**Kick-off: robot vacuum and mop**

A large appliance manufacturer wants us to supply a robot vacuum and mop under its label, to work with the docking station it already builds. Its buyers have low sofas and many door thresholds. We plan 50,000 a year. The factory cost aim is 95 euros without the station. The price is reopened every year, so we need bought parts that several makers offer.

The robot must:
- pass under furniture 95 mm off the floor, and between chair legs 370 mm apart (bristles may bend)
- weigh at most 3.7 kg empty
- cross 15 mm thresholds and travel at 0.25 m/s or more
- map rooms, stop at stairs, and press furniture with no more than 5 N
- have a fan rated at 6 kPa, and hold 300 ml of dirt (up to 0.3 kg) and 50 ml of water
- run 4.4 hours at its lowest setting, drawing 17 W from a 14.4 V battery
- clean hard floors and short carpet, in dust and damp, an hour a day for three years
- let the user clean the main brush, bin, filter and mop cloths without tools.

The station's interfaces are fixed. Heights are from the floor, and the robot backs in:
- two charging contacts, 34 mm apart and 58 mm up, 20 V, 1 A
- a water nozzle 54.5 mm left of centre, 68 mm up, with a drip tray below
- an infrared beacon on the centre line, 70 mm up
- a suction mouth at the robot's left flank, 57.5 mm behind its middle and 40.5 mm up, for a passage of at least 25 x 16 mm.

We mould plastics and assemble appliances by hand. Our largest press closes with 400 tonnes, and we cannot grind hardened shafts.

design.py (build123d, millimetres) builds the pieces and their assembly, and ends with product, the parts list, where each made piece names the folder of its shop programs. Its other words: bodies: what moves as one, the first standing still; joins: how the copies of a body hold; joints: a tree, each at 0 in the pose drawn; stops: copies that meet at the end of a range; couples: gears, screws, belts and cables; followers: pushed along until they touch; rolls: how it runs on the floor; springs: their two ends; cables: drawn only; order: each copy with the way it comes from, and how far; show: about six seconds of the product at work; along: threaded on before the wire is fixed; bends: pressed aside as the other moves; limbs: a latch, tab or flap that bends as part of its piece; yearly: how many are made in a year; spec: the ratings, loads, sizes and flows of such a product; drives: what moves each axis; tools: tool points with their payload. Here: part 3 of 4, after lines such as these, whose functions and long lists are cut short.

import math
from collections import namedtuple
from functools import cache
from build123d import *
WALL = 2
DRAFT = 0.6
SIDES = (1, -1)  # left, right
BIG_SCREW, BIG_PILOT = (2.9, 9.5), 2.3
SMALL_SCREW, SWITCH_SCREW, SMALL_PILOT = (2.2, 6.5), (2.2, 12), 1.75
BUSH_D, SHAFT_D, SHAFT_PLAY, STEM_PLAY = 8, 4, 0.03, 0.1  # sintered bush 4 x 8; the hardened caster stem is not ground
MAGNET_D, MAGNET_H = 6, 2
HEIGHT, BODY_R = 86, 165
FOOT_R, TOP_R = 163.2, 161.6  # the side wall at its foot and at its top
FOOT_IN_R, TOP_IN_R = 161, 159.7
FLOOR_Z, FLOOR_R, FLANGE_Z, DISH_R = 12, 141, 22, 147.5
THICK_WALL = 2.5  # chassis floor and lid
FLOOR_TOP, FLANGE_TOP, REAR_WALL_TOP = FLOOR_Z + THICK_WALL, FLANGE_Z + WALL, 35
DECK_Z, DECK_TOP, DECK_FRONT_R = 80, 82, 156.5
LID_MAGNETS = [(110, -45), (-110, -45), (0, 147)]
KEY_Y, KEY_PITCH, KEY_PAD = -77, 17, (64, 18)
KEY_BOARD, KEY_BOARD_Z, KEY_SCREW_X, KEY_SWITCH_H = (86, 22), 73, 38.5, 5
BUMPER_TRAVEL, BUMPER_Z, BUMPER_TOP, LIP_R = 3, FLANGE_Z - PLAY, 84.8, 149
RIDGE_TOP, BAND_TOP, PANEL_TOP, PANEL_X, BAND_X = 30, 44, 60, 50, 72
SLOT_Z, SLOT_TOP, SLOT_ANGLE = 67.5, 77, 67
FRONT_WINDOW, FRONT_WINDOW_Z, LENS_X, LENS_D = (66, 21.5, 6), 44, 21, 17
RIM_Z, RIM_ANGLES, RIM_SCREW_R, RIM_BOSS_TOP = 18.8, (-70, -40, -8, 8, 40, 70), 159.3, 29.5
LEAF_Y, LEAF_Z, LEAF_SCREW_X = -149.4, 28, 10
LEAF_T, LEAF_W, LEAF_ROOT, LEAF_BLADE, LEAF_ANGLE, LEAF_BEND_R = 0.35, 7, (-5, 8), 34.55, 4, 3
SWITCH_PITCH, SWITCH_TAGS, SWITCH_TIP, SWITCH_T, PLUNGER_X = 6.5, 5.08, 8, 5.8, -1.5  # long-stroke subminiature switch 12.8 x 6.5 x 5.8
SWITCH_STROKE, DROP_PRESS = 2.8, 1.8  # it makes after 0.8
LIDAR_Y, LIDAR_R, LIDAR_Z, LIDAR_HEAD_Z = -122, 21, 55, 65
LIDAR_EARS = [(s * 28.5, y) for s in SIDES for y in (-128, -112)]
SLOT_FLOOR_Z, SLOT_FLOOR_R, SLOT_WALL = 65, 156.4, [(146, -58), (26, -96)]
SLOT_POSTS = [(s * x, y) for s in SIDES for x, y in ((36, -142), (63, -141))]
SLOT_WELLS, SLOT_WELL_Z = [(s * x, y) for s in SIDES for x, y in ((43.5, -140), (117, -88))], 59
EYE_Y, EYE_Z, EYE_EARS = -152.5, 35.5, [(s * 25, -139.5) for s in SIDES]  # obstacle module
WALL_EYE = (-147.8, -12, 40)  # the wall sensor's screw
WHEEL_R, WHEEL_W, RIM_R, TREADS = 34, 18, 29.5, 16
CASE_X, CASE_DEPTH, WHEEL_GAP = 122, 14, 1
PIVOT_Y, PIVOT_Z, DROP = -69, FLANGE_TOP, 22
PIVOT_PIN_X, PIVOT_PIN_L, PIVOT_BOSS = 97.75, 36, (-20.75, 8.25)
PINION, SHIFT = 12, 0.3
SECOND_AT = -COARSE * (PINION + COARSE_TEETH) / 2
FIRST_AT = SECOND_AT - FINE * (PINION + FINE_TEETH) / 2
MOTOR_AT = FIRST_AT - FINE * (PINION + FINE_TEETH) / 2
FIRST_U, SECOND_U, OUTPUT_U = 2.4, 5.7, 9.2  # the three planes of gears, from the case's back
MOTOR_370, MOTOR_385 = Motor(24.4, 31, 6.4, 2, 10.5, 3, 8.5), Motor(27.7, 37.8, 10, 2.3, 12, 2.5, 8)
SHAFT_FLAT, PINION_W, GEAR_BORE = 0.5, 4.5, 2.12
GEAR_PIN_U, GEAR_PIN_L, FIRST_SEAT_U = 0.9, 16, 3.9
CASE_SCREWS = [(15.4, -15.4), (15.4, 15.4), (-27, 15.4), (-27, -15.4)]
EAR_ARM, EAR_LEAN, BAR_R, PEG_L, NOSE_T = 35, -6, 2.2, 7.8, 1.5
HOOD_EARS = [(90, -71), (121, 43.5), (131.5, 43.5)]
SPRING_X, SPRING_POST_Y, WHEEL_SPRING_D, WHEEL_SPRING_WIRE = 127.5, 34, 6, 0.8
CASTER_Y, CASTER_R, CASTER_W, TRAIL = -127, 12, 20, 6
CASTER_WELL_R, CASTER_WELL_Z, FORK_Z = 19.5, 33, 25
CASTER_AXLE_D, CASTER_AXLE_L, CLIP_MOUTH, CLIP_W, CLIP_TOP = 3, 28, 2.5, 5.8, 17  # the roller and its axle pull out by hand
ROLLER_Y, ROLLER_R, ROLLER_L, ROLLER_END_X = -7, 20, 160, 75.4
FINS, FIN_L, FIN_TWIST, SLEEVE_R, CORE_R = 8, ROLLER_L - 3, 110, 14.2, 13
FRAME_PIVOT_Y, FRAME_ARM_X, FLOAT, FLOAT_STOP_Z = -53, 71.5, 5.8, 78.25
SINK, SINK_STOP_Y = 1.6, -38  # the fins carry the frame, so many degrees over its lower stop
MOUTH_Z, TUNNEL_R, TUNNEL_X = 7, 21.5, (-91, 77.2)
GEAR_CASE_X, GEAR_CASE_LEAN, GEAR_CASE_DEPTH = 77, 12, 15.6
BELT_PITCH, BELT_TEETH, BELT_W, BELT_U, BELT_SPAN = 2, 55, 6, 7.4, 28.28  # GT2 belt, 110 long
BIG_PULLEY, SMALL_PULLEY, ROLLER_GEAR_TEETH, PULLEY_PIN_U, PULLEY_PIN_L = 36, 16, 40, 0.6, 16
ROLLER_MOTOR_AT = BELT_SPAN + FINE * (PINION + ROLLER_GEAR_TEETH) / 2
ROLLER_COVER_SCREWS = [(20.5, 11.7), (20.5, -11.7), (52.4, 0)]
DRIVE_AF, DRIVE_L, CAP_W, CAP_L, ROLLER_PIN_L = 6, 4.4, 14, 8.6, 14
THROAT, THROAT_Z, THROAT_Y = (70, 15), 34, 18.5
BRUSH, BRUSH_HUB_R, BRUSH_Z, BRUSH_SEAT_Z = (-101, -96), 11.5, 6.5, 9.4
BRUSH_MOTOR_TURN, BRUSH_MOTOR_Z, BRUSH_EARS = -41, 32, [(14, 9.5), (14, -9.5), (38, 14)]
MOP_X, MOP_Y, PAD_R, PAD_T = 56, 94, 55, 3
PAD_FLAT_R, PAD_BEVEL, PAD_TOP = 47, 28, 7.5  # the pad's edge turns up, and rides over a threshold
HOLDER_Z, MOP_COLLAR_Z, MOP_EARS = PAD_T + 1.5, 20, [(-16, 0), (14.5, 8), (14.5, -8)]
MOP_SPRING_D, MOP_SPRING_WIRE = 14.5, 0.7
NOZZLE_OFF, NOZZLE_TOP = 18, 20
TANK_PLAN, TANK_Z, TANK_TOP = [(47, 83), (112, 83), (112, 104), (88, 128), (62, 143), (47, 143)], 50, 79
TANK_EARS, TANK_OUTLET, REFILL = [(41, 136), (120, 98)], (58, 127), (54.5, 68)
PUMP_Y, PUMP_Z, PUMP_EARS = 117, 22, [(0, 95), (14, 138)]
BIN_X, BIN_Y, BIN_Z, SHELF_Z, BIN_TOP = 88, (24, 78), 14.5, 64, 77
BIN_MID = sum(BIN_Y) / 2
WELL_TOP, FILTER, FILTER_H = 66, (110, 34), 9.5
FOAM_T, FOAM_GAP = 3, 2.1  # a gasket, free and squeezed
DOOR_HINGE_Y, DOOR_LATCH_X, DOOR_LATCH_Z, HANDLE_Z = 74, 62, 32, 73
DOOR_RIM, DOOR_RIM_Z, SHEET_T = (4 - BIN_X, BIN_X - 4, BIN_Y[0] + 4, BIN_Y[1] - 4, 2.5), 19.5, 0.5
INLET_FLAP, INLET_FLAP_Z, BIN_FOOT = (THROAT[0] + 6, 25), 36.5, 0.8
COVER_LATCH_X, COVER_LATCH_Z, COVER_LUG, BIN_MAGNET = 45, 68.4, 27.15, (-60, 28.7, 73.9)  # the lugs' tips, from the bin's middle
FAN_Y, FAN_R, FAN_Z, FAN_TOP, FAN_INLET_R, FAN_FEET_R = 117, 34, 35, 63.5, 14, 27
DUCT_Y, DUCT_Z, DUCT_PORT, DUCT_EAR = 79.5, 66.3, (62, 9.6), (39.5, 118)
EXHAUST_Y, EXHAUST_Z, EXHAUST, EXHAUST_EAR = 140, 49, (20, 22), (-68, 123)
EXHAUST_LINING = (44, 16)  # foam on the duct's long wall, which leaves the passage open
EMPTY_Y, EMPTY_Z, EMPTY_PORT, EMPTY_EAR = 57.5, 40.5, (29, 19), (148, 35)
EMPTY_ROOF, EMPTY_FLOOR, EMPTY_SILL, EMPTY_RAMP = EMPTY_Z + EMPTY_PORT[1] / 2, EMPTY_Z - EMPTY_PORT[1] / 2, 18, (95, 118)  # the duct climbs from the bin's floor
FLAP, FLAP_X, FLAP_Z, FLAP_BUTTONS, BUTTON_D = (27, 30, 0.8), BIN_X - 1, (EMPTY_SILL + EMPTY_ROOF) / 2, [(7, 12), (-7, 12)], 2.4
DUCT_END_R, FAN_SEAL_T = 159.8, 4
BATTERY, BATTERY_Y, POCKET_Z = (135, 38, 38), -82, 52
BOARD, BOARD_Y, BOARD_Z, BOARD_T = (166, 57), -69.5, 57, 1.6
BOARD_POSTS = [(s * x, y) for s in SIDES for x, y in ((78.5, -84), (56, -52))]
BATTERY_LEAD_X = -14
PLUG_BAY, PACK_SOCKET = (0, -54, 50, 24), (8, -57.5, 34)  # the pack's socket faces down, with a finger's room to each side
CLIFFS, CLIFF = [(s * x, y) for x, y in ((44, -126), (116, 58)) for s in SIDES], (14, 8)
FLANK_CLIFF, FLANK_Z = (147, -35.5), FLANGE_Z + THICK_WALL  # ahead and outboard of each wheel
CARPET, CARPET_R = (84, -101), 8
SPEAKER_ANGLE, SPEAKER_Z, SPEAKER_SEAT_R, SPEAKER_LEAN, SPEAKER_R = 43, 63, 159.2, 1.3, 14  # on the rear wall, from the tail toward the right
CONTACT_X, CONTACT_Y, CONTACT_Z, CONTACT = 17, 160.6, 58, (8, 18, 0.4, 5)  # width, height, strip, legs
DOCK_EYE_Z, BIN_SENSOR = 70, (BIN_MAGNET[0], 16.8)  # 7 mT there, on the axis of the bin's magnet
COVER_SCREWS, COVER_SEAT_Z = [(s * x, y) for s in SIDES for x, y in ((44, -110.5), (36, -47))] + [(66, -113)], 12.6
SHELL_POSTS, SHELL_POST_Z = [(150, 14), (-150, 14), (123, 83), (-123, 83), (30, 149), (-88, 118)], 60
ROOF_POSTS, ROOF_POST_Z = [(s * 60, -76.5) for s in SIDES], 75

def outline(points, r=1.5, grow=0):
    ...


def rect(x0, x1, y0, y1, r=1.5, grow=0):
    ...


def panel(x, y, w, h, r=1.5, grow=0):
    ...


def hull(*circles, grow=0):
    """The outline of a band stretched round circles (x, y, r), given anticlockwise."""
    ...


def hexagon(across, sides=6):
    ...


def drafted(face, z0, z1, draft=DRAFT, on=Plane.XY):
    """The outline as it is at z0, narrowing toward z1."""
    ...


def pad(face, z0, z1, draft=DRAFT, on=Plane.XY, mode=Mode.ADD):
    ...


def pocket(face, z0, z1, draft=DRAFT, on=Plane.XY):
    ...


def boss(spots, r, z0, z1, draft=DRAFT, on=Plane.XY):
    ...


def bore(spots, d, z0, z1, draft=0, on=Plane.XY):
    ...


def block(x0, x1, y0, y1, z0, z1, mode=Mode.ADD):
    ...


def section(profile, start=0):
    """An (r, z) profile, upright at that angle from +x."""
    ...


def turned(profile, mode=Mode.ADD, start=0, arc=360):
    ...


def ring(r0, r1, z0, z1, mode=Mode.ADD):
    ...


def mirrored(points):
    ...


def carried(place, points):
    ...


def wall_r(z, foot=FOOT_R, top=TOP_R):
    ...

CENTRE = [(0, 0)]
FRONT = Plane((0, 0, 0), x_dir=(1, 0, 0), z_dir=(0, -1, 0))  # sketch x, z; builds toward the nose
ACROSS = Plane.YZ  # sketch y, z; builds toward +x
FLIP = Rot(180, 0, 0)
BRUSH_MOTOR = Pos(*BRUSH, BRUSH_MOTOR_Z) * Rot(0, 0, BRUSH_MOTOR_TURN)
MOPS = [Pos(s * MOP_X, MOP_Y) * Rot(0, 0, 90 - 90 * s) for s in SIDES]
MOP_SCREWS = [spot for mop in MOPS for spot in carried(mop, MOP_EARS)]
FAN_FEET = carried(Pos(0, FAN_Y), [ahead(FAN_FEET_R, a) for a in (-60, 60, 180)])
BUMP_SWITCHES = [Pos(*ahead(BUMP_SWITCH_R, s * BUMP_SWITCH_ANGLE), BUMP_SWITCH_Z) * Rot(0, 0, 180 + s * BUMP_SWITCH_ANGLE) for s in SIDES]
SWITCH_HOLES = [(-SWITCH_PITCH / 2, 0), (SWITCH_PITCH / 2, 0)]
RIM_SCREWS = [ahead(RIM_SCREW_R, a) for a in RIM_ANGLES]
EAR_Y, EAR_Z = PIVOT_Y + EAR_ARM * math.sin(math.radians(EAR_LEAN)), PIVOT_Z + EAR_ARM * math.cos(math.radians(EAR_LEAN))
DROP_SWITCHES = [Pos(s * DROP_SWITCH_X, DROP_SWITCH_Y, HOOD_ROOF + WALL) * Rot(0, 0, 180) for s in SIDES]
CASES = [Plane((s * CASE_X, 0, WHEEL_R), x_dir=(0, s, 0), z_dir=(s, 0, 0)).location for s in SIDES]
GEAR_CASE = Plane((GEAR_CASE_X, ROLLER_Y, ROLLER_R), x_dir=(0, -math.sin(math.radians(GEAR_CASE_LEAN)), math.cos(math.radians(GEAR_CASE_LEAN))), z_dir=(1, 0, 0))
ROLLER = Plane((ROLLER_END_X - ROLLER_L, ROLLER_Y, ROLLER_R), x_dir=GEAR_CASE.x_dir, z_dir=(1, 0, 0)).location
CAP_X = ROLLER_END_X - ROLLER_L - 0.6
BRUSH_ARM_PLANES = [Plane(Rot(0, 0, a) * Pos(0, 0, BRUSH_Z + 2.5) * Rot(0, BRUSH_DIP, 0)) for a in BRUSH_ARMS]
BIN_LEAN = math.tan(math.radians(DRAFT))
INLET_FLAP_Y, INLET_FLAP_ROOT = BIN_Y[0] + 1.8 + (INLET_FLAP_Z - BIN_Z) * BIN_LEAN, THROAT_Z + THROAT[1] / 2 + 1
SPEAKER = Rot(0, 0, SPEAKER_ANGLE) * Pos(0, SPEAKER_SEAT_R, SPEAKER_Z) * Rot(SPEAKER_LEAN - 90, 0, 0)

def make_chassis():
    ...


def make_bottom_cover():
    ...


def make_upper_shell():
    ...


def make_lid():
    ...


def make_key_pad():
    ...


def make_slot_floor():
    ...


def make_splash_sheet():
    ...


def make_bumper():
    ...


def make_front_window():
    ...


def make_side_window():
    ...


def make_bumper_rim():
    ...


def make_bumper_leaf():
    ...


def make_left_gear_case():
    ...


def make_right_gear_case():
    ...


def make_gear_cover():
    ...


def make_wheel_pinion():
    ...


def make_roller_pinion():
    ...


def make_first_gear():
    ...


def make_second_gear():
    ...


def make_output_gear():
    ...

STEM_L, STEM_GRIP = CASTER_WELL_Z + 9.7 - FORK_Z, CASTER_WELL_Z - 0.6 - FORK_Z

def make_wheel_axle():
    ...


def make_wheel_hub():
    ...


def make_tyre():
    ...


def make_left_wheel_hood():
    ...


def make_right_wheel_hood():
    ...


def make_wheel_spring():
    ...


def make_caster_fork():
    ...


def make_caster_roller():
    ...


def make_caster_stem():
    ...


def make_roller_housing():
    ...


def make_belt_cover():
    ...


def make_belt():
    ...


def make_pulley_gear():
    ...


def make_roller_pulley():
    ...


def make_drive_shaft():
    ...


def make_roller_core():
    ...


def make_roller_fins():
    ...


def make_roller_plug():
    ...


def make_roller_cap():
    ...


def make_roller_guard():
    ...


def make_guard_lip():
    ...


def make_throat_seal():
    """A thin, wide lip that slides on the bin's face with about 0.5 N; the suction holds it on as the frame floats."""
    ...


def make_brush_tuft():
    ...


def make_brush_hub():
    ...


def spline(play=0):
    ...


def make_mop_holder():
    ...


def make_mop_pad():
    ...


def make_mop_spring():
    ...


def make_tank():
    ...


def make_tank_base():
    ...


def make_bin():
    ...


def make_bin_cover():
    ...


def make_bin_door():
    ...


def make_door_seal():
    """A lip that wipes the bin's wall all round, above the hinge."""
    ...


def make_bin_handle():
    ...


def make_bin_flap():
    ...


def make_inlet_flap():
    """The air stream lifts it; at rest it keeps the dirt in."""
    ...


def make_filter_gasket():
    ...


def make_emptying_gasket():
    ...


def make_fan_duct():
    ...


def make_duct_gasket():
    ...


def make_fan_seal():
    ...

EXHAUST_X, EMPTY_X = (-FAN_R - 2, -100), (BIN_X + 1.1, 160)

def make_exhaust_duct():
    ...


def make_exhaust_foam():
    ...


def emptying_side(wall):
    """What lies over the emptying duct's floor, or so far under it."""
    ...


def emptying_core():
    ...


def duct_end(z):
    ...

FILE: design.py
@cache
def make_emptying_duct():
    top, half = EMPTY_ROOF + WALL, EMPTY_PORT[0] / 2 + WALL
    with BuildPart() as duct:
        pad(rect(*EMPTY_X, EMPTY_Y - half, EMPTY_Y + half, 0), top, FLOOR_TOP)
        add(emptying_side(WALL), mode=Mode.INTERSECT)
        turned([(0, 0), (duct_end(0), 0), (duct_end(HEIGHT), HEIGHT), (0, HEIGHT)], Mode.INTERSECT, start=-90)
        pad(hull((*EMPTY_EAR, 4), (EMPTY_EAR[0], EMPTY_Y - half, 4)), EMPTY_ROOF, top, 0)
        add(emptying_core(), mode=Mode.SUBTRACT)
        bore([EMPTY_EAR], 3.2, EMPTY_ROOF, top)
    return duct.part


def emptying_door_room():
    return drafted(panel(EMPTY_Y, EMPTY_Z, *EMPTY_PORT, 2, 1.9), 120, 170, 0, ACROSS)


@cache
def make_emptying_door():
    low, high = FLANGE_Z, WELL_TOP
    with BuildPart() as door:
        ring(DUCT_END_R - 10, DUCT_END_R + 1, EMPTY_ROOF - 2.2, EMPTY_ROOF)  # tongue under the duct's roof
        pad(panel(EMPTY_Y, EMPTY_Z, EMPTY_PORT[0] - 7, 40, 0), 120, 170, 0, ACROSS, Mode.INTERSECT)
        add(emptying_core(), mode=Mode.INTERSECT)
        turned([(duct_end(low) + 0.05, low), (wall_r(low), low), (wall_r(high), high), (duct_end(high) + 0.05, high)], start=-90)
        add(emptying_door_room(), mode=Mode.INTERSECT)
    return door.part


# Electrics

@cache
def make_main_board():
    with BuildPart() as board:
        pad(panel(0, 0, *BOARD, 3), 0, BOARD_T, 0)
        bore([(x, y - BOARD_Y) for x, y in BOARD_POSTS], 3.2, 0, BOARD_T)
        bore([(BATTERY_LEAD_X + s * 3.85, BOARD[1] / 2 - 4.58) for s in SIDES], 3, 0, BOARD_T)  # pegs of the Micro-Fit socket
    return board.part


@cache
def make_key_board():
    with BuildPart() as board:
        pad(panel(0, 0, *KEY_BOARD, 3), 0, BOARD_T, 0)
        bore(mirrored([(KEY_SCREW_X, 0)]), 2.7, 0, BOARD_T)
    return board.part


@cache
def make_charging_contact():
    wide, high, strip, legs = CONTACT
    with BuildPart() as contact:
        pad(rect(-high / 2, high / 2, -20, strip, 3 * strip), -wide / 2, wide / 2, 0, FRONT)
        pocket(rect(strip - high / 2, high / 2 - strip, -20, 0, 2 * strip), -wide / 2, wide / 2, 0, FRONT)
        block(-high, high, -wide, wide, -legs, -30, Mode.SUBTRACT)
    return contact.part


@cache
def make_speaker_ring():
    with BuildPart() as tape:
        ring(SPEAKER_R - 2, SPEAKER_R + 1, 0, 1)
    return tape.part


@cache
def make_battery_foam():
    with BuildPart() as foam:
        pad(panel(0, 0, 20, 32, 2), 0, 3, 0)
    return foam.part


# Bought parts

@cache
def make_screw(d, length, tapping=True):
    """Pan head with a cross recess: thread-forming, or ISO 7045."""
    head_r, head_h = (0.95 * d, 0.83 * d) if tapping else {2.5: (2.5, 2.1), 3: (2.8, 2.4)}[d]
    tip = [(0.1 * d, -length), (d / 2, 0.8 * d - length)] if tapping else [(0.38 * d, -length), (d / 2, 0.12 * d - length)]
    with BuildPart() as screw:
        turned([(0, -length), *tip, (d / 2, 0), (head_r, 0), (head_r, 0.5 * head_h), (0.65 * head_r, head_h), (0, head_h)])
        with PolarLocations(0, 2, 0, 180):
            add(drafted(panel(0, 0, d, 0.22 * d, 0), head_h, 0.4 * head_h, 0), mode=Mode.SUBTRACT)
    return screw.part


@cache
def make_dowel(d, length):
    with BuildPart() as dowel:
        ring(0, d / 2, 0, length)
        chamfer(dowel.edges().filter_by(GeomType.CIRCLE), d / 10)
    return dowel.part


@cache
def make_bush(length):
    with BuildPart() as bush:
        ring(SHAFT_D / 2, BUSH_D / 2, 0, length)
        chamfer(bush.edges().filter_by(GeomType.CIRCLE), 0.2)
    return bush.part


@cache
def make_disc(outer, inner, thick):
    with BuildPart() as disc:
        ring(inner / 2, outer / 2, 0, thick)
    return disc.part


@cache
def make_motor(size, encoder):
    d, length = size.d, size.length
    with BuildPart() as motor:
        turned([(0, -length - 2), (4, -length - 2), (4, -length), (d / 2 - 0.5, -length), (d / 2 - 0.5, 5 - length), (d / 2, 5 - length), (d / 2, -0.8), (d / 2 - 0.8, 0), (size.boss / 2, 0), (size.boss / 2, 2), (0, 2)])
        add([drafted(panel(s * d / 3, 0, 0.5, 2.6, 0), -length, -length - 4, 0) for s in SIDES])
        ring(0, d / 2 - 0.5, -length - 3, -length - 1.6)
        if encoder:  # the end board carries the Hall sensors, under a capped magnet disc
            ring(0, 7, -length - 7, -length - 3)
        else:  # or only the suppressors and a socket
            pad(panel(9, 0, 4.5, 6, 0), -length - 3, -length - 6, 0)
        bore(CENTRE, size.shaft + 0.04, 2, -6)
        bore([(0, s * size.hole_y) for s in SIDES], size.thread, 0, -5)
    return motor.part


@cache
def make_motor_shaft(size):
    r = size.shaft / 2
    with BuildPart() as shaft:
        turned([(0, -5.9), (r, -5.9), (r, size.reach - 0.2), (r - 0.2, size.reach), (0, size.reach)])
        block(r - SHAFT_FLAT, r, -r, r, FIRST_U, size.reach, Mode.SUBTRACT)
    return shaft.part


@cache
def make_switch():
    with BuildPart() as case:
        pad(rect(-6.4, 6.4, -1.5, 5, 0.4), 0, SWITCH_T, 0)
        add([drafted(rect(x - 0.25, x + 0.25, -5, -1.5, 0), 2.3, 3.5, 0) for x in (-SWITCH_TAGS, 0, SWITCH_TAGS)])
        bore(SWITCH_HOLES, 2.25, 0, SWITCH_T)
        bore([(PLUNGER_X, SWITCH_T / 2)], 1.7, SWITCH_STROKE - 3.7, -5, on=FRONT)
    return case.part


@cache
def make_switch_plunger():
    with BuildPart() as plunger:
        boss([(PLUNGER_X, SWITCH_T / 2)], 0.8, -3.8, -SWITCH_TIP, 0, FRONT)
        fillet(plunger.edges().group_by(Axis.Y)[-1], 0.3)
    return plunger.part


@cache
def make_brush_motor():
    with BuildPart() as motor:
        pad(hull((0, 0, 11.5), (30, 0, 12.6)), 0, WALL, 0)
        boss(BRUSH_EARS, 4, 0, WALL, 0)
        boss([(0, 0), (30, 0)], 11.5, WALL, 11, 0)
        block(0, 30, -5.5, 5.5, WALL, 11)
        boss([(30, 0)], 12.2, 11, 29, 0)
        pad(panel(30, 0, 5, 16.6, 0), 29, 31.8, 0)  # terminal block
        boss(CENTRE, 7.4, 0, FLANGE_Z - BRUSH_MOTOR_Z, 0)
        bore(CENTRE, 8.05, FLANGE_Z - BRUSH_MOTOR_Z, 4)
        bore(BRUSH_EARS, 3.2, 0, WALL)
    return motor.part


@cache
def make_brush_spindle():
    with BuildPart() as spindle:
        ring(0, 4, 16, BRUSH_MOTOR_Z + 3.9)
        pad(hexagon(5, 4), BRUSH_SEAT_Z, 16, 0)
        bore(CENTRE, 3, BRUSH_SEAT_Z, 19)
    return spindle.part


@cache
def make_mop_motor():
    with BuildPart() as motor:
        pad(rect(-12, 26, -12.2, 12.2, 5), 0, WALL, 0)
        pad(hull((*MOP_EARS[0], 4), (-8, 0, 4)), 0, WALL, 0)
        boss(CENTRE, 11.5, WALL, 21, 0)
        block(0, 20, -4.5, 4.5, WALL, 19)
        pad(rect(19, 26, -12.2, 12.2, 1), WALL, 24.5, 0)
        boss([(0, 13)], 12.2, 26, 56, 0, ACROSS)
        pad(panel(0, 13, 16.6, 6, 0), 56, 58.4, 0, ACROSS)  # terminal block
        boss(CENTRE, 7.4, 0, -WALL, 0)
        bore(CENTRE, 6.05, -WALL, 14)
        bore(MOP_EARS, 3.2, 0, WALL)
    return motor.part


@cache
def make_mop_spindle():
    with BuildPart() as spindle:
        ring(0, 3, MOP_COLLAR_Z, FLANGE_TOP + 13.9)
        ring(0, MOP_SPRING_D / 2, MOP_COLLAR_Z, MOP_COLLAR_Z + 1.5)
        pad(spline(), HOLDER_Z + WALL, MOP_COLLAR_Z, 0)
        bore(CENTRE, 3, HOLDER_Z, HOLDER_Z + 10)
    return spindle.part


PUMP_BARB_X, PUMP_BARB_Z, PUMP_OUT_Y = 15, 28, 110


@cache
def make_pump():
    with BuildPart() as pump:
        pad(rect(-9, 9, PUMP_Y - 17, PUMP_Y + 16, 3), FLOOR_TOP + 1, FAN_Z - 3, 0)
        for x, y in PUMP_EARS:
            pad(hull((x, y, 4), (x / 3, (y + PUMP_Y) / 2, 4)), PUMP_Z, PUMP_Z + WALL, 0)
        boss([(PUMP_OUT_Y, PUMP_BARB_Z)], 1.6, -PUMP_BARB_X, PUMP_BARB_X, 0, ACROSS)
        boss([(TANK_OUTLET[1], PUMP_BARB_Z)], 1.6, 0, PUMP_BARB_X, 0, ACROSS)
        bore(PUMP_EARS, 3.2, PUMP_Z, PUMP_Z + WALL)
    return pump.part


REFILL_VALVE = Pos(REFILL[0], TANK_PLAN[-1][1] - 0.12, REFILL[1]) * Rot(-90, 0, 0)


@cache
def make_refill_valve():
    """Its soft cup is drawn as it lies against the shell, round the refill hole."""
    shell = Solid.revolve(section([(0, FLANGE_Z), (FOOT_IN_R + 0.15, FLANGE_Z), (TOP_IN_R + 0.15, DECK_Z), (0, DECK_Z)]), 360, Axis.Z)
    with BuildPart() as valve:
        turned([(0, -7), (0.6, -7), (3.6, -2.3), (3.6, -1.8), (3.15, -1.8), (3.15, 0), (4.2, 0), (4.2, 2), (5.4, 5), (5.4, 12), (4.3, 12), (4.3, 5), (2, 2.5), (1.5, -2), (0, -5.5)])
        add(shell.moved(REFILL_VALVE.inverse()), mode=Mode.INTERSECT)
    return valve.part


@cache
def make_fan():
    outlet = (EXHAUST_Y - FAN_Y, EXHAUST_Z, *EXHAUST, 2)
    with BuildPart() as fan:
        ring(0, FAN_R, FAN_Z, FAN_TOP)
        fillet(fan.edges().filter_by(GeomType.CIRCLE), 2)
        pad(panel(*outlet, 0.6), 0, EXHAUST_X[0], 0, ACROSS)
        ring(0, FAN_R - WALL, FAN_Z + 9, FAN_TOP - WALL, Mode.SUBTRACT)
        pocket(panel(*outlet, -1), -12, EXHAUST_X[0], 0, ACROSS)
        bore(CENTRE, 2 * FAN_INLET_R, FAN_TOP, FAN_TOP - WALL)
        bore(CENTRE, 3.05, FAN_Z + 9, FAN_Z + 2)
        bore(carried(Pos(0, -FAN_Y), FAN_FEET), 8, FAN_Z, FAN_Z + 1.5)
    return fan.part


@cache
def make_impeller():
    with BuildPart() as impeller:
        turned([(0, FAN_Z + 2.1), (1.5, FAN_Z + 2.1), (1.5, FAN_Z + 10), (25, FAN_Z + 10), (25, FAN_Z + 11.5), (8, FAN_Z + 12.5), (3, FAN_Z + 20), (0, FAN_Z + 20)])
        with PolarLocations(17, 9):
            add(drafted(panel(0, 0, 17, 1, 0), FAN_Z + 11, FAN_TOP - 3.5, 0).rotate(Axis.Z, 40))
    return impeller.part


@cache
def make_fan_mount():
    with BuildPart() as mount:
        turned([(0, -5), (BIG_PILOT / 2, -5), (BIG_PILOT / 2 + 0.25, -4), (BIG_PILOT / 2 + 0.25, 0), (4, 0), (4, 3.5), (0, 3.5)])
    return mount.part


@cache
def make_filter():
    top = SHELF_Z + WALL + 1.5
    pleats = [(k * 2 - FILTER[0] / 2 + 2, top - 0.5 - (FILTER_H - 1.6) * (k % 2)) for k in range(FILTER[0] // 2 - 1)]
    with BuildPart() as hepa:
        pad(panel(0, 0, *FILTER, 2), top - FILTER_H, top, 0)
        pad(panel(0, 0, *FILTER, 2, 4), top - 1.5, top, 0)
        pocket(outline(pleats + [(pleats[-1][0], top + 1), (pleats[0][0], top + 1)], 0), 2 - FILTER[1] / 2, FILTER[1] / 2 - 2, 0, FRONT)
    return hepa.part


@cache
def make_lidar():
    ears = carried(Pos(0, -LIDAR_Y), LIDAR_EARS)
    with BuildPart() as base:
        ring(0, LIDAR_R + 1, LIDAR_Z, LIDAR_HEAD_Z - 0.5)
        ring(0, 15, LIDAR_Z - 9, LIDAR_Z)
        for x, y in ears:
            pad(hull((x, y, 4), (x / 2, y / 2, 5)), LIDAR_Z, LIDAR_Z + WALL, 0)
        bore(ears, 3.2, LIDAR_Z, LIDAR_Z + WALL)
        bore(CENTRE, 10.05, LIDAR_HEAD_Z, LIDAR_Z)
    return base.part


@cache
def make_lidar_head():
    with BuildPart() as head:
        ring(0, LIDAR_R, LIDAR_HEAD_Z, SLOT_TOP + 1.5)
        fillet(head.edges().group_by(Axis.Z)[-1], 1.5)
        ring(0, 5, LIDAR_Z + 0.1, LIDAR_HEAD_Z)
        bore(mirrored([(5, (SLOT_Z + SLOT_TOP) / 2)]), 6.5, -LIDAR_R + 3, -LIDAR_R, on=FRONT)  # emitter and receiver
    return head.part


@cache
def make_obstacle_module():
    with BuildPart() as module:
        pad(rect(-31, 31, EYE_Z, EYE_Z + 17, 4), -EYE_Y - 8, -EYE_Y, 0, FRONT)
        for x, y in EYE_EARS:
            pad(hull((x, y, 3.8), (x, EYE_Y + 5, 2)), EYE_Z, EYE_Z + WALL, 0)
        bore(mirrored([(LENS_X, FRONT_WINDOW_Z)]), 11, -EYE_Y, -EYE_Y - 2, 20, FRONT)
        bore([(0, FRONT_WINDOW_Z)], 7, -EYE_Y, -EYE_Y - 2, 20, FRONT)
        bore(EYE_EARS, 3.2, EYE_Z, EYE_Z + WALL)
    return module.part


@cache
def make_wall_sensor():
    with BuildPart() as sensor:
        pad(rect(-2.8, 4.2, -38, -18, 1), 0, 16, 0)
        pad(hull((0, 0, 4), (0.5, -20, 3)), 0, WALL, 0)
        bore([(-32.5, 8.5), (-23.5, 8.5)], 5.5, -2.8, -1.3, on=ACROSS)
        bore(CENTRE, 3.2, 0, WALL)
    return sensor.part


@cache
def make_cliff_sensor():
    with BuildPart() as sensor:
        pad(panel(0, 0, *CLIFF, 1, -0.1), 0, 7, 0)
        pad(panel(0, 0, *CLIFF, 2.5, -1.7), 0, -THICK_WALL, 0)
    return sensor.part


@cache
def make_carpet_sensor():
    with BuildPart() as sensor:
        turned([(0, -WALL), (CARPET_R - 2.2, -WALL), (CARPET_R - 2.2, 0), (CARPET_R, 0), (CARPET_R, 10), (0, 10)])
    return sensor.part


@cache
def make_dock_receiver():
    with BuildPart() as receiver:
        turned([(0, -6), (3.6, -6), (3.95, -5), (3.95, 1.6), (2.5, 2.2), (0, 2.2)])
    return receiver.part


@cache
def make_bin_sensor():
    with BuildPart() as sensor:
        pad(panel(0, 0, 10, 3.5, 0.5), 0, -9, 0)
    return sensor.part


@cache
def make_speaker():
    with BuildPart() as speaker:
        turned([(0, -5), (6.7, -5), (6.7, -3.2), (11, -3.2), (SPEAKER_R, -1.2), (SPEAKER_R, 0), (SPEAKER_R - 2, 0), (5, -2), (0, -1.2)])
    return speaker.part


@cache
def make_battery():
    with BuildPart() as pack:
        pad(panel(0, BATTERY[2] / 2, *BATTERY[1:], 9), -BATTERY[0] / 2, BATTERY[0] / 2, 0, ACROSS)
        fillet(pack.faces().filter_by(Axis.X).edges(), 1.5)
        pad(panel(PACK_SOCKET[0], PACK_SOCKET[1] - BATTERY_Y - 2, 14, 13, 1), PACK_SOCKET[2] - FLOOR_Z, PACK_SOCKET[2] - FLOOR_Z + 11, 0)  # socket
    return pack.part


def in_cases(x, u, *also):
    """The same place in the left and in the right wheel module."""
    return [case * Pos(s * x, y, u) for s, case in zip(SIDES, CASES) for y in also or (0,)]


def in_gear_case(x, y, u):
    return GEAR_CASE.location * Pos(x, y, u)


def along_x(x, y, z, way=1):
    return Pos(x, y, z) * Rot(0, 90 * way, 0)


def along_y(x, y, z, way=1):
    return Pos(x, y, z) * Rot(-90 * way, 0, 0)


def bin_wall(z):
    """How far the bin's drafted wall has drawn in at that height."""
    return (z - BIN_Z - BIN_FOOT) * BIN_LEAN


if __name__ == "__main__":
    big_screw, small_screw, magnet = make_screw(*BIG_SCREW), make_screw(*SMALL_SCREW), make_dowel(MAGNET_D, MAGNET_H)
    on_posts = lambda spots, z, under=WALL: [Pos(x, y, z + under) * big_screw for x, y in spots]
    assembly = Compound(children=[
        Pos(0, 0, 0) * make_chassis(),  # Chassis-1
        Pos(0, 0, 0) * make_upper_shell(),  # Upper shell-1
        Pos(0, 0, 0) * make_lid(),  # Lid-1
        Pos(0, 0, 0) * make_bottom_cover(),  # Bottom cover-1
        Pos(0, 0, 0) * make_slot_floor(),  # Slot floor-1
        Pos(0, 0, 0) * make_key_pad(),  # Key pad-1
        *[Pos(x, y, SLOT_FLOOR_Z) * make_dowel(2, 16) for x, y in SLOT_POSTS],  # Slot post
        *[Pos(x, y, DECK_TOP) * magnet for x, y in LID_MAGNETS],  # Lid magnet
        *[Pos(x, y, DECK_TOP - MAGNET_H) * magnet for x, y in LID_MAGNETS],  # Shell magnet
        *on_posts(SLOT_WELLS, SLOT_WELL_Z),  # Slot floor screw
        *on_posts(SHELL_POSTS, SHELL_POST_Z),  # Shell screw
        *on_posts(ROOF_POSTS, ROOF_POST_Z),  # Shell screw
        *[Pos(x, y, COVER_SEAT_Z) * FLIP * big_screw for x, y in COVER_SCREWS],  # Bottom screw

        Pos(0, 0, 0) * make_bumper(),  # Bumper-1
        Pos(0, 0, 0) * make_bumper_rim(),  # Bumper rim-1
        Pos(0, 0, 0) * make_front_window(),  # Front window-1
        Pos(0, 0, 0) * make_side_window(),  # Side window-1
        *[Pos(x, y, RIM_Z + 1.8) * FLIP * small_screw for x, y in RIM_SCREWS],  # Rim screw
        *[along_y(s * LEAF_SCREW_X, LEAF_Y, LEAF_Z, -1) * Rot(0, 0, 90 - 90 * s) * make_bumper_leaf() for s in SIDES],  # Bumper leaf
        *[along_y(s * LEAF_SCREW_X, LEAF_Y - LEAF_T, LEAF_Z, -1) * small_screw for s in SIDES],  # Leaf screw
        *[place * make_switch() for place in BUMP_SWITCHES + DROP_SWITCHES],  # Switch
        *[place * make_switch_plunger() for place in BUMP_SWITCHES + DROP_SWITCHES],  # Switch plunger
        *[place * Pos(*hole, SWITCH_T) * make_screw(*SWITCH_SCREW) for place, hole in zip(BUMP_SWITCHES + DROP_SWITCHES, 3 * SWITCH_HOLES[1:] + SWITCH_HOLES[:1])],  # Switch screw

        Pos(0, 0, 0) * make_left_wheel_hood(),  # Left wheel hood-1
        Pos(0, 0, 0) * make_right_wheel_hood(),  # Right wheel hood-1
        *on_posts(mirrored(HOOD_EARS), FLANGE_TOP),  # Hood screw
        CASES[0] * make_left_gear_case(),  # Left gear case-1
        CASES[1] * make_right_gear_case(),  # Right gear case-1
        *[case * Rot(0, 0, 90 - 90 * s) * make_gear_cover() for s, case in zip(SIDES, CASES)],  # Gear cover
        *[case * Pos(s * x, y, CASE_DEPTH + WALL) * small_screw for s, case in zip(SIDES, CASES) for x, y in CASE_SCREWS],  # Case screw
        *[place * make_motor(MOTOR_370, True) for place in in_cases(MOTOR_AT, 0)],  # Wheel motor
        *[place * make_motor_shaft(MOTOR_370) for place in in_cases(MOTOR_AT, 0)],  # Wheel motor shaft
        *[place * make_screw(3, 5, False) for place in in_cases(MOTOR_AT, WALL, MOTOR_370.hole_y, -MOTOR_370.hole_y)],  # Wheel motor screw
        *[place * make_wheel_pinion() for place in in_cases(MOTOR_AT, FIRST_U)],  # Wheel pinion
        *[place * make_first_gear() for place in in_cases(FIRST_AT, 0)],  # First gear
        *[place * make_second_gear() for place in in_cases(SECOND_AT, 0)],  # Second gear
        *[case * make_output_gear() for case in CASES],  # Output gear
        *[place * make_dowel(2, GEAR_PIN_L) for place in in_cases(FIRST_AT, GEAR_PIN_U) + in_cases(SECOND_AT, GEAR_PIN_U)],  # Gear pin
        *[place * make_bush(4) for place in in_cases(0, 1) + in_cases(0, -8)],  # Short bush
        *[place * make_wheel_axle() for place in in_cases(0, CASE_DEPTH - 1.4)],  # Wheel axle
        *[place * make_wheel_hub() for place in in_cases(0, -WHEEL_GAP - WHEEL_W)],  # Wheel hub
        *[place * make_tyre() for place in in_cases(0, -WHEEL_GAP - WHEEL_W)],  # Tyre
        *[along_x(s * PIVOT_PIN_X, PIVOT_Y, PIVOT_Z, s) * make_dowel(3, PIVOT_PIN_L) for s in SIDES],  # Pivot pin
        *[along_y(s * SPRING_X, EAR_Y + BAR_R, EAR_Z) * make_wheel_spring() for s in SIDES],  # Wheel spring

        Pos(0, CASTER_Y, 0) * make_caster_fork(),  # Caster fork-1
        along_x(0, CASTER_Y + TRAIL, CASTER_R) * make_caster_roller(),  # Caster roller-1
        along_x(-CASTER_AXLE_L / 2, CASTER_Y + TRAIL, CASTER_R) * make_dowel(CASTER_AXLE_D, CASTER_AXLE_L),  # Caster axle-1
        Pos(0, CASTER_Y, FORK_Z + STEM_L) * make_caster_stem(),  # Caster stem-1
        Pos(0, CASTER_Y, CASTER_WELL_Z - 0.5) * make_bush(8),  # Long bush-1

        Pos(0, 0, 0) * make_roller_housing(),  # Roller housing-1
        Pos(0, 0, 0) * make_roller_guard(),  # Roller guard-1
        along_y(ROLLER_END_X - ROLLER_L + FIN_L / 2, ROLLER_Y + 16.5, MOUTH_Z / 2 + 0.25) * make_guard_lip(),  # Guard lip-1
        along_y(0, THROAT_Y, THROAT_Z) * make_throat_seal(),  # Throat seal-1
        in_gear_case(0, 0, 0) * make_belt_cover(),  # Belt cover-1
        *[in_gear_case(x, y, GEAR_CASE_DEPTH + WALL) * small_screw for x, y in ROLLER_COVER_SCREWS],  # Belt cover screw
        in_gear_case(ROLLER_MOTOR_AT, 0, 0) * make_motor(MOTOR_385, False),  # Roller motor-1
        in_gear_case(ROLLER_MOTOR_AT, 0, 0) * make_motor_shaft(MOTOR_385),  # Roller motor shaft-1
        *[in_gear_case(ROLLER_MOTOR_AT, s * MOTOR_385.hole_y, WALL) * make_screw(2.5, 5, False) for s in SIDES],  # Roller motor screw
        in_gear_case(ROLLER_MOTOR_AT, 0, FIRST_U) * make_roller_pinion(),  # Roller pinion-1
        in_gear_case(BELT_SPAN, 0, 0) * make_pulley_gear(),  # Pulley gear-1
        in_gear_case(BELT_SPAN, 0, PULLEY_PIN_U) * make_dowel(2, PULLEY_PIN_L),  # Pulley pin-1
        in_gear_case(0, 0, 0) * make_belt(),  # Belt-1
        in_gear_case(0, 0, 0) * make_roller_pulley(),  # Roller pulley-1
        in_gear_case(0, 0, BELT_U - 8.8) * make_bush(8),  # Long bush-2
        ROLLER * Pos(0, 0, ROLLER_L) * FLIP * make_drive_shaft(),  # Drive shaft-1
        ROLLER * make_roller_core(),  # Roller core-1
        ROLLER * make_roller_fins(),  # Roller fins-1
        ROLLER * make_roller_plug(),  # Roller plug-1
        ROLLER * Pos(0, 0, -ROLLER_PIN_L / 2) * make_dowel(SHAFT_D, ROLLER_PIN_L),  # Roller pin-1
        along_x(CAP_X, ROLLER_Y, ROLLER_R, -1) * make_roller_cap(),  # Roller cap-1
        along_x(CAP_X, ROLLER_Y, ROLLER_R, -1) * make_bush(4),  # Short bush-5

        BRUSH_MOTOR * make_brush_motor(),  # Brush motor-1
        *on_posts(carried(BRUSH_MOTOR, BRUSH_EARS), BRUSH_MOTOR_Z),  # Brush motor screw
        Pos(BRUSH) * make_brush_spindle(),  # Brush spindle-1
        Pos(BRUSH) * make_brush_hub(),  # Brush hub-1
        *[Pos(BRUSH) * plane.location * make_brush_tuft() for plane in BRUSH_ARM_PLANES],  # Brush tuft
        Pos(*BRUSH, BRUSH_SEAT_Z - 0.8) * make_disc(9, 3.2, 0.8),  # Brush washer-1
        Pos(*BRUSH, BRUSH_SEAT_Z - 0.8) * FLIP * make_screw(3, 8, False),  # Brush screw-1

        *[mop * Pos(0, 0, FLANGE_TOP) * make_mop_motor() for mop in MOPS],  # Mop motor
        *on_posts(MOP_SCREWS, FLANGE_TOP),  # Mop motor screw
        *[mop * make_mop_spindle() for mop in MOPS],  # Mop spindle
        *[mop * Pos(0, 0, HOLDER_Z + WALL) * make_mop_spring() for mop in MOPS],  # Mop spring
        *[mop * make_mop_holder() for mop in MOPS],  # Mop holder
        *[mop * Pos(0, 0, HOLDER_Z + WALL - 0.5) * make_disc(7, 3.2, 0.5) for mop in MOPS],  # Mop washer
        *[mop * Pos(0, 0, HOLDER_Z + WALL - 0.5) * FLIP * make_screw(3, 6, False) for mop in MOPS],  # Mop screw
        *[mop * Pos(0, 0, PAD_T) * make_disc(2 * PAD_FLAT_R - 2, 2 * NOZZLE_OFF + 8, HOLDER_Z - PAD_T) for mop in MOPS],  # Hook and loop ring
        *[mop * make_mop_pad() for mop in MOPS],  # Mop pad
        Pos(0, 0, 0) * make_tank(),  # Tank-1
        Pos(0, 0, 0) * make_tank_base(),  # Tank base-1
        REFILL_VALVE * make_refill_valve(),  # Refill valve-1
        *on_posts(TANK_EARS, TANK_Z),  # Tank screw
        Pos(0, 0, 0) * make_pump(),  # Pump-1
        *on_posts(PUMP_EARS, PUMP_Z),  # Pump screw

        Pos(0, 0, 0) * make_bin(),  # Bin-1
        Pos(0, 0, 0) * make_bin_cover(),  # Bin cover-1
        Pos(0, 0, 0) * make_bin_door(),  # Bin door-1
        Pos(0, 0, 0) * make_bin_handle(),  # Bin handle-1
        Pos(0, BIN_MID, 0) * make_filter(),  # Filter-1
        Pos(0, BIN_MID, SHELF_Z + WALL - FOAM_T) * make_filter_gasket(),  # Filter gasket-1
        along_y(*BIN_MAGNET) * Pos(0, 0, -MAGNET_H / 2) * magnet,  # Bin magnet-1
        *[along_x(s * BIN_X, DOOR_HINGE_Y, BIN_Z + WALL, -s) * make_dowel(2, 8) for s in SIDES],  # Door pin
        *[along_x(s * (BIN_X + 2.6), BIN_MID, HANDLE_Z, -s) * make_dowel(3, 8) for s in SIDES],  # Handle pin
        Pos(FLAP_X, EMPTY_Y, FLAP_Z) * ACROSS.location * make_bin_flap(),  # Bin flap-1
        Pos(0, INLET_FLAP_Y, INLET_FLAP_Z) * Rot(-90 - DRAFT, 0, 0) * make_inlet_flap(),  # Inlet flap-1
        Pos(0, 0, DOOR_RIM_Z) * make_door_seal(),  # Door seal-1

        Pos(0, FAN_Y, 0) * make_fan(),  # Fan-1
        Pos(0, FAN_Y, 0) * make_impeller(),  # Impeller-1
        *[Pos(x, y, FAN_Z - 2) * make_fan_mount() for x, y in FAN_FEET],  # Fan mount
        Pos(0, FAN_Y, DUCT_Z - FAN_SEAL_T) * make_fan_seal(),  # Fan seal-1
        Pos(0, 0, 0) * make_fan_duct(),  # Fan duct-1
        along_y(0, DUCT_Y, DUCT_Z + 1.6 + DUCT_PORT[1] / 2, -1) * make_duct_gasket(),  # Duct gasket-1
        Pos(0, 0, 0) * make_exhaust_duct(),  # Exhaust duct-1
        Pos(EXHAUST_X[0], EXHAUST_Y - EXHAUST[0] / 2, EXHAUST_Z) * Rot(0, 0, -DRAFT) * along_y(-WALL - EXHAUST_LINING[0] / 2, 0, 0) * make_exhaust_foam(),  # Exhaust foam-1
        Pos(0, 0, 0) * make_emptying_duct(),  # Emptying duct-1
        Pos(EMPTY_X[0], EMPTY_Y, EMPTY_ROOF + WALL) * Rot(0, -DRAFT, 0) * Pos(-2, 0, FLAP_Z - EMPTY_ROOF - WALL) * ACROSS.location * make_emptying_gasket(),  # Emptying gasket-1
        Pos(0, 0, 0) * make_emptying_door(),  # Emptying door-1
        *on_posts(mirrored([DUCT_EAR]), DUCT_Z),  # Duct screw
        *on_posts([EXHAUST_EAR], EXHAUST_Z - EXHAUST[1] / 2 - WALL),  # Duct screw
        *on_posts([EMPTY_EAR], EMPTY_ROOF),  # Duct screw

        Pos(0, BOARD_Y, BOARD_Z) * make_main_board(),  # Main board-1
        *on_posts(BOARD_POSTS, BOARD_Z, BOARD_T),  # Board screw
        Pos(0, 0, SLOT_FLOOR_Z + WALL) * make_splash_sheet(),  # Splash sheet-1
        Pos(0, KEY_Y, KEY_BOARD_Z) * make_key_board(),  # Key board-1
        *[Pos(s * KEY_SCREW_X, KEY_Y, KEY_BOARD_Z) * FLIP * small_screw for s in SIDES],  # Key board screw
        Pos(0, BATTERY_Y, FLOOR_Z) * make_battery(),  # Battery-1
        *[Pos(s * 40, BATTERY_Y, POCKET_Z - 3) * make_battery_foam() for s in SIDES],  # Battery foam
        Pos(0, LIDAR_Y, 0) * make_lidar(),  # Lidar-1
        Pos(0, LIDAR_Y, 0) * make_lidar_head(),  # Lidar head-1
        *on_posts(LIDAR_EARS, LIDAR_Z),  # Lidar screw
        Pos(0, 0, 0) * make_obstacle_module(),  # Obstacle module-1
        Pos(WALL_EYE) * make_wall_sensor(),  # Wall sensor-1
        *on_posts(EYE_EARS, EYE_Z),  # Sensor screw
        *on_posts([WALL_EYE[:2]], WALL_EYE[2]),  # Sensor screw
        *[Pos(x, y, FLOOR_TOP) * make_cliff_sensor() for x, y in CLIFFS],  # Cliff sensor
        *[Pos(x, y, FLANK_Z) * Rot(0, 0, 90) * make_cliff_sensor() for x, y in mirrored([FLANK_CLIFF])],  # Cliff sensor
        Pos(*CARPET, FLOOR_TOP) * make_carpet_sensor(),  # Carpet sensor-1
        along_y(0, wall_r(DOCK_EYE_Z) - WALL, DOCK_EYE_Z) * make_dock_receiver(),  # Dock receiver-1
        Pos(*BIN_SENSOR, DECK_Z) * make_bin_sensor(),  # Bin sensor-1
        SPEAKER * Pos(0, 0, -1) * make_speaker_ring(),  # Speaker ring-1
        SPEAKER * Pos(0, 0, -1) * make_speaker(),  # Speaker-1
        *[along_y(s * CONTACT_X, CONTACT_Y, CONTACT_Z) * Rot(0, 0, 90) * make_charging_contact() for s in SIDES],  # Charging contact
    ])


def each(name, *numbers):
    return [f"{name}-{n}" for n in numbers or (1,)]


def first(name, count):
    return each(name, *range(1, count + 1))


def made(name, material, finish, **more):
    return {name: {"folder": name.lower().replace(" ", "_"), "material": material, "finish": finish, **more}}


def bought(name, what, material=None, finish=None, grams=None, **more):
    return {name: {"bought": what, **{k: v for k, v in dict(material=material, finish=finish, grams=grams).items() if v}, **more}}


def tapped(d, pitch, spots, z0, z1):
    return [{"male": False, "d": d, "pitch": pitch, "from": [x, y, z0], "to": [x, y, z1]} for x, y in spots]


def put(names, way=None, travel=100, **more):
    names = [names if "-" in names or "@" in names else f"{names}-1"] if isinstance(names, str) else names
    return {"put": names, **({"from": list(way), "travel": travel} if way else {}), **more}


def group(name, way, travel, *steps):
    return [{"group": name, "steps": list(steps)}, put(f"@{name}", way, travel)]


def joint(name, kind, on, moves, at, axis, span=None, **more):
    return {"name": name, "type": kind, "on": on, "moves": moves, "at": list(at), "axis": list(axis), **({"range": span} if span else {}), **more}


def spin(name, on, at, axis):
    return joint(name, "hinge", on, name, at, axis)


def drive(name, motor, rotor, rated, peak, rpm):
    return {"joint": name, "by": [motor, rotor], "rated": rated, "peak": peak, "speed": 6 * rpm}


def point(place):
    return list(place.position)


UP, DOWN, LEFT, RIGHT, NOSE, TAIL = (0, 0, 1), (0, 0, -1), (1, 0, 0), (-1, 0, 0), (0, -1, 0), (0, 1, 0)
HANDS = [(1, "left", 1), (2, "right", -1)]
WHITE, GREY, BLACK, CLEAR = "#e6e4e9 plastic", "#55585e plastic", "black plastic", "clear"
ACETAL = "acetal (POM)"
WHEEL_MOTOR = "brushed DC motor 370, 12 V 6 W, 6000 rpm, stall 0.024 N m, with Hall encoder and D-cut shaft"
ROLLER_MOTOR = "brush roller motor RS-385, 12 V 12 W, 9500 rpm, stall 0.05 N m, with D-cut shaft"
BRUSH_GEAR_MOTOR = "side brush gear motor 12 V 2 W, 40:1, 200 rpm, 0.05 N m"
MOP_GEAR_MOTOR = "mop worm gear motor 12 V 5 W, 40:1, 180 rpm, 0.12 N m"
BLOWER = "brushless fan motor 14.4 V 40 W with impeller, scroll and driver, 35000 rpm, 6 kPa"
LIDAR = "time-of-flight lidar 5 V 1 W with coaxial motor, 360 rpm"
SWITCH = "long-stroke subminiature microswitch 12.8 x 6.5 x 5.8, stroke 2.8, 0.5 N, 0.1 A 30 V"
WHEEL_MOTOR_RPM, ROLLER_MOTOR_RPM = 5000, 8000  # under load
WHEEL_THREADS, ROLLER_THREADS = (tapped(m.thread, pitch, [(0, s * m.hole_y) for s in SIDES], 0, -4) for m, pitch in ((MOTOR_370, 0.5), (MOTOR_385, 0.45)))
SWITCH_PLACES = BUMP_SWITCHES + DROP_SWITCHES
SWITCH_JOBS = [("left bump switch", "Bumper-1"), ("right bump switch", "Bumper-1"), ("left drop switch", "Left gear case-1"), ("right drop switch", "Right gear case-1")]
LIFT_OUT = {"lid": 120, "bin": 75}
LATCH_SWING, FLAP_SWING = 5, 70

PIECES = [
    *[made(n, "ABS", WHITE) for n in ("Chassis", "Upper shell", "Lid", "Bottom cover", "Slot floor", "Bumper", "Bumper rim", "Roller guard", "Bin handle")],
    *[made(n, "ABS", GREY) for n in ("Left wheel hood", "Right wheel hood", "Left gear case", "Right gear case", "Gear cover", "Wheel hub", "Roller housing", "Belt cover",
                                     "Roller core", "Roller plug", "Roller cap", "Mop holder", "Fan duct", "Exhaust duct", "Emptying duct")],
    *[made(n, "ABS", CLEAR) for n in ("Bin", "Bin cover", "Bin door")],
    *[made(n, "PC", BLACK) for n in ("Front window", "Side window")],
    *[made(n, ACETAL, "white plastic") for n in ("First gear", "Output gear", "Pulley gear", "Roller pulley")],
    *[made(n, "PA6", "#d9d2b8 plastic") for n in ("Wheel pinion", "Roller pinion", "Second gear")],
    *[made(n, "PP", "#cfe0ea plastic") for n in ("Tank", "Tank base")],
    *[made(n, "cold-heading steel C10C", "nickel") for n in ("Wheel axle", "Drive shaft")], made("Caster stem", "bolt steel 23MnB4", "nickel"),
    *[made(n, "stainless steel 304", "stainless steel") for n in ("Wheel spring", "Mop spring")],
    *[made(n, "foam", "dark grey foam") for n in ("Duct gasket", "Filter gasket", "Emptying gasket", "Fan seal", "Exhaust foam", "Battery foam", "Speaker ring")],
    *[made(n, "rubber EPDM", "black rubber") for n in ("Guard lip", "Throat seal", "Bin flap", "Inlet flap", "Door seal")],
    *[made(n, "FR4", "green") for n in ("Main board", "Key board")],
    made("Key pad", "silicone", WHITE), made("Emptying door", "rubber EPDM", WHITE), made("Tyre", "TPE", "black rubber"), made("Roller fins", "TPE", "#5d646e plastic"),
    made("Caster fork", "PA6", "#2a2a2c plastic"), made("Caster roller", "TPU", "#2a2a2c plastic"), made("Brush hub", "TPU", "#2a2a2c plastic"),
    made("Mop pad", "fabric", "light grey fabric"), made("Splash sheet", "PET", CLEAR),
    made("Bumper leaf", "stainless spring steel 301", "stainless steel", flexible=True), made("Charging contact", "phosphor bronze", "nickel"),
    *[bought(f"{n} screw", "TAPPING %gx%g" % BIG_SCREW) for n in ("Slot floor", "Shell", "Bottom", "Hood", "Brush motor", "Mop motor", "Tank", "Pump", "Duct", "Board", "Lidar", "Sensor")],
    *[bought(f"{n} screw", "TAPPING %gx%g" % SMALL_SCREW) for n in ("Rim", "Leaf", "Case", "Belt cover", "Key board")],
    bought("Switch screw", "TAPPING %gx%g" % SWITCH_SCREW), bought("Mop screw", "ISO7045 M3x6 with locking patch", finish="stainless steel"),
    *[bought(f"{n} screw", f"ISO7045 {size} with locking patch") for n, size in (("Wheel motor", "M3x5"), ("Roller motor", "M2.5x5"), ("Brush", "M3x8"))],
    bought("Brush washer", "large or penny washer ISO7093 M3, 9 x 0.8, zinc steel", "steel", "zinc steel", 0.35),
    bought("Mop washer", "ISO7089 M3", finish="stainless steel"), bought("Slot post", "ISO2338 2x16", finish="blackened steel"),
    *[bought(n, f"ISO2338 {size}") for n, size in (("Gear pin", f"2x{GEAR_PIN_L}"), ("Pulley pin", f"2x{PULLEY_PIN_L}"), ("Pivot pin", "3x36"))],
    bought("Caster axle", f"ISO2338 {CASTER_AXLE_D}x{CASTER_AXLE_L}", finish="stainless steel"),
    bought("Roller pin", f"headless pin ISO 8745, 4 x {ROLLER_PIN_L}, grooved over half its length", "stainless steel", "stainless steel"),
    # the plain half of each of these pins turns in the bin's wall
    bought("Door pin", "headless pin ISO 8741, 2 x 8, grooved over its leading half", "stainless steel", "stainless steel"),
    bought("Handle pin", "headless pin ISO 8745, 3 x 8, grooved over its outer half", "stainless steel", "stainless steel"),
    *[bought(f"{n} magnet", "MAGNET 6x2") for n in ("Lid", "Shell", "Bin")],
    bought("Short bush", "sintered bronze bush 4 x 8 x 4", "sintered bronze", "bronze", 1), bought("Long bush", "sintered bronze bush 4 x 8 x 8", "sintered bronze", "bronze", 2),
    bought("Switch", SWITCH, "pbt", BLACK, 0.5), bought("Switch plunger", SWITCH, "pbt", "red plastic", 0.01),
    bought("Wheel motor", WHEEL_MOTOR, "steel", "zinc steel", 60, threads=WHEEL_THREADS), bought("Wheel motor shaft", WHEEL_MOTOR, "steel", "steel", 0.5),
    bought("Roller motor", ROLLER_MOTOR, "steel", "zinc steel", 75, threads=ROLLER_THREADS), bought("Roller motor shaft", ROLLER_MOTOR, "steel", "steel", 0.5),
    bought("Belt", "timing belt round-tooth 2 mm, 6 wide, endless, 110 long, 55 teeth", "rubber", "black rubber", 0.8, flexible=True),
    bought("Brush motor", BRUSH_GEAR_MOTOR, "steel", "zinc steel", 52), bought("Brush spindle", BRUSH_GEAR_MOTOR, "brass", "brass", 5, threads=tapped(3, 0.5, CENTRE, BRUSH_SEAT_Z, 19)),
    bought("Brush tuft", "nylon bristle tuft, 50 long, heat-set", "nylon bristle", "#3c3c3e plastic", 0.4),
    bought("Mop motor", MOP_GEAR_MOTOR, "steel", "zinc steel", 98), bought("Mop spindle", MOP_GEAR_MOTOR, "stainless steel", "stainless steel", 7, threads=tapped(3, 0.5, CENTRE, HOLDER_Z + WALL, HOLDER_Z + 10)),
    bought("Hook and loop ring", "hook and loop ring 92 x 44, self-adhesive hook side", "fabric", "dark grey fabric", 3),
    bought("Pump", "peristaltic water pump 5 V 1 W, two outlets", "pp", "white plastic", 28), bought("Refill valve", "duckbill valve 6 mm with sealing cup", "silicone", "white rubber", 0.6),
    bought("Fan", BLOWER, "pc-abs", "white plastic", 150), bought("Impeller", BLOWER, "pa6-gf30", BLACK, 25), bought("Fan mount", "push-in rubber buffer 8 x 3.5", "rubber", "black rubber", 0.3),
    bought("Filter", "pleated HEPA filter H12, 110 x 34", "paper", "white", 14),
    bought("Battery", "lithium-ion battery pack 4S2P 18650, 14.4 V 5200 mAh, with protection board, fuse, thermistor and socket", "steel", "blue plastic", 400),
    bought("Lidar", LIDAR, "pc-abs", BLACK, 48), bought("Lidar head", LIDAR, "pc", BLACK, 22),
    bought("Obstacle module", "line laser obstacle sensor module 5 V 0.8 W", "pc", BLACK, 16), bought("Wall sensor", "infrared wall distance sensor 3.3 V", "pc", BLACK, 4),
    bought("Cliff sensor", "infrared cliff sensor 3.3 V", "pc", BLACK, 2), bought("Carpet sensor", "ultrasonic carpet sensor 3.3 V", "aluminium", BLACK, 5),
    bought("Dock receiver", "infrared dock receiver 38 kHz 3.3 V", "pc", BLACK, 1), bought("Bin sensor", "cased Hall sensor switch 3.3 V, omnipolar, 3 mT", "abs", BLACK, 1),
    bought("Speaker", "voice speaker 28 mm, 8 ohm 0.5 W, with lead", "zinc steel", "zinc steel", 5.5),
]

BODIES = {
    "frame": ["Chassis-1"],
    "lid": ["Lid-1", *first("Lid magnet", 3)],
    "bumper": ["Bumper-1", "Bumper rim-1", "Front window-1", "Side window-1", *first("Rim screw", 6)],
    "caster": ["Caster fork-1", "Caster axle-1", "Caster stem-1"],
    "caster roller": ["Caster roller-1"],
    "roller frame": ["Roller housing-1", "Roller guard-1", "Guard lip-1", "Throat seal-1", "Belt cover-1", *first("Belt cover screw", 3), "Roller motor-1", *first("Roller motor screw", 2),
                     "Pulley pin-1", "Belt-1", "Long bush-2", "Roller cap-1", "Short bush-5"],
    "roller": ["Roller core-1", "Roller fins-1", "Roller plug-1", "Roller pin-1", "Drive shaft-1", "Roller pulley-1"],
    "pulley gear": ["Pulley gear-1"],
    "roller rotor": ["Roller motor shaft-1", "Roller pinion-1"],
    "side brush": ["Brush spindle-1", "Brush hub-1", *first("Brush tuft", 2), "Brush washer-1", "Brush screw-1"],
    "lidar": ["Lidar head-1"],
    "fan": ["Impeller-1"],
    "bin": ["Bin-1", "Bin cover-1", "Filter-1", "Filter gasket-1", "Bin magnet-1", "Bin flap-1", "Inlet flap-1"],
    "bin door": ["Bin door-1", "Door seal-1", *first("Door pin", 2)],
    "bin handle": ["Bin handle-1", *first("Handle pin", 2)],
    **{name: [f"Switch plunger-{n}"] for n, (name, _) in enumerate(SWITCH_JOBS, 1)},
}
JOINTS = [
    joint("lid", "slide", "frame", "lid", (0, 0, DECK_TOP), UP, [0, LIFT_OUT["lid"]], loose=True),  # three pairs of magnets hold it with 15 N
    joint("bumper", "slide", "frame", "bumper", (0, -FOOT_R, BAND_TOP), TAIL, [0, BUMPER_TRAVEL]),  # it also sways and rocks in its slots, and so trips one switch alone
    spin("caster", "frame", (0, CASTER_Y, CASTER_WELL_Z + 4), UP),
    spin("caster roller", "caster", (0, CASTER_Y + TRAIL, CASTER_R), LEFT),
    joint("roller frame", "hinge", "frame", "roller frame", (0, FRAME_PIVOT_Y, PIVOT_Z), LEFT, [-SINK, FLOAT], lifted=True),
    spin("roller", "roller frame", (0, ROLLER_Y, ROLLER_R), LEFT),
    spin("pulley gear", "roller frame", point(in_gear_case(BELT_SPAN, 0, BELT_U)), LEFT),
    spin("roller rotor", "roller frame", point(in_gear_case(ROLLER_MOTOR_AT, 0, 0)), LEFT),
    spin("side brush", "frame", (*BRUSH, BRUSH_MOTOR_Z), UP),
    spin("lidar", "frame", (0, LIDAR_Y, LIDAR_HEAD_Z), UP),
    spin("fan", "frame", (0, FAN_Y, FAN_Z + 5), UP),
    joint("bin", "slide", "frame", "bin", (0, BIN_MID, BIN_Z), UP, [0, LIFT_OUT["bin"]], comes_out=True, holds_by="hand", after={"lid": LIFT_OUT["lid"]}),
    joint("bin handle", "hinge", "bin", "bin handle", (0, BIN_MID, HANDLE_Z), RIGHT, [0, 108], holds_by="hand", after={"lid": LIFT_OUT["lid"]}),
    joint("bin door", "hinge", "bin", "bin door", (0, DOOR_HINGE_Y, BIN_Z + WALL), LEFT, [0, 90], holds_by=["Bin door-1", "Bin-1"], after={**LIFT_OUT, "door latch": LATCH_SWING}),
    *[joint(name, "slide", "frame", name, point(place * Pos(PLUNGER_X, SWITCH_TIP, SWITCH_T / 2)), -place.y_axis.direction, [0, SWITCH_STROKE]) for (name, _), place in zip(SWITCH_JOBS, SWITCH_PLACES)],
]
JOINS = [
    *[[post, "Slot floor-1", "press"] for post in first("Slot post", 4)],
    *[[f"{n} magnet-{k}", host, "glue"] for n, host in (("Lid", "Lid-1"), ("Shell", "Upper shell-1")) for k in (1, 2, 3)],
    *[[n, "Chassis-1", "press"] for n in ("Long bush-1", *first("Fan mount", 3))],
    *[[n, "Chassis-1", "glue"] for n in ("Carpet sensor-1", *first("Cliff sensor", 6), *first("Battery foam", 2))],
    *[[n, "Upper shell-1", "glue"] for n in ("Dock receiver-1", *first("Charging contact", 2))],
    *[[f"{a}-1", f"{b}-1", how] for a, b, how in (
        ("Speaker ring", "Upper shell", "glue"), ("Speaker", "Speaker ring", "glue"), ("Bin sensor", "Upper shell", "glue"), ("Front window", "Bumper", "glue"), ("Side window", "Bumper", "glue"), ("Splash sheet", "Slot floor", "glue"),
        ("Caster axle", "Caster fork", "snap"), ("Caster stem", "Caster fork", "press"), ("Roller guard", "Roller housing", "snap"), ("Guard lip", "Roller guard", "glue"),
        ("Throat seal", "Roller housing", "glue"), ("Pulley pin", "Roller housing", "press"), ("Roller pulley", "Drive shaft", "press"), ("Roller fins", "Roller core", "overmould"),
        ("Roller plug", "Roller core", "glue"), ("Roller pin", "Roller plug", "press"), ("Tank", "Tank base", "weld"), ("Refill valve", "Tank", "snap"), ("Bin cover", "Bin", "snap"),
        ("Bin magnet", "Bin cover", "glue"), ("Filter gasket", "Filter", "glue"), ("Fan seal", "Fan duct", "glue"), ("Duct gasket", "Fan duct", "glue"), ("Exhaust foam", "Exhaust duct", "glue"),
        ("Emptying gasket", "Emptying duct", "glue"), ("Door seal", "Bin door", "glue"))],
    ["Bin flap-1", "Bin-1", "snap"], ["Emptying door-1", "Emptying duct-1", "glue"],  # by their buttons and tongue only: the station's suction lifts them
    ["Inlet flap-1", "Bin-1", "glue"],  # above the inlet
    ["Long bush-2", "Roller housing-1", "press"], ["Short bush-5", "Roller cap-1", "press"], ["Roller pinion-1", "Roller motor shaft-1", "press"],
]
COUPLES = [
    {"follows": "pulley gear", "drive": "roller", "between": ["Pulley gear-1", "Roller pulley-1"], "belt": "Belt-1"},
    {"follows": "roller rotor", "drive": "pulley gear", "ratio": -ROLLER_GEAR_TEETH / PINION, "between": ["Roller pinion-1", "Pulley gear-1"]},
]
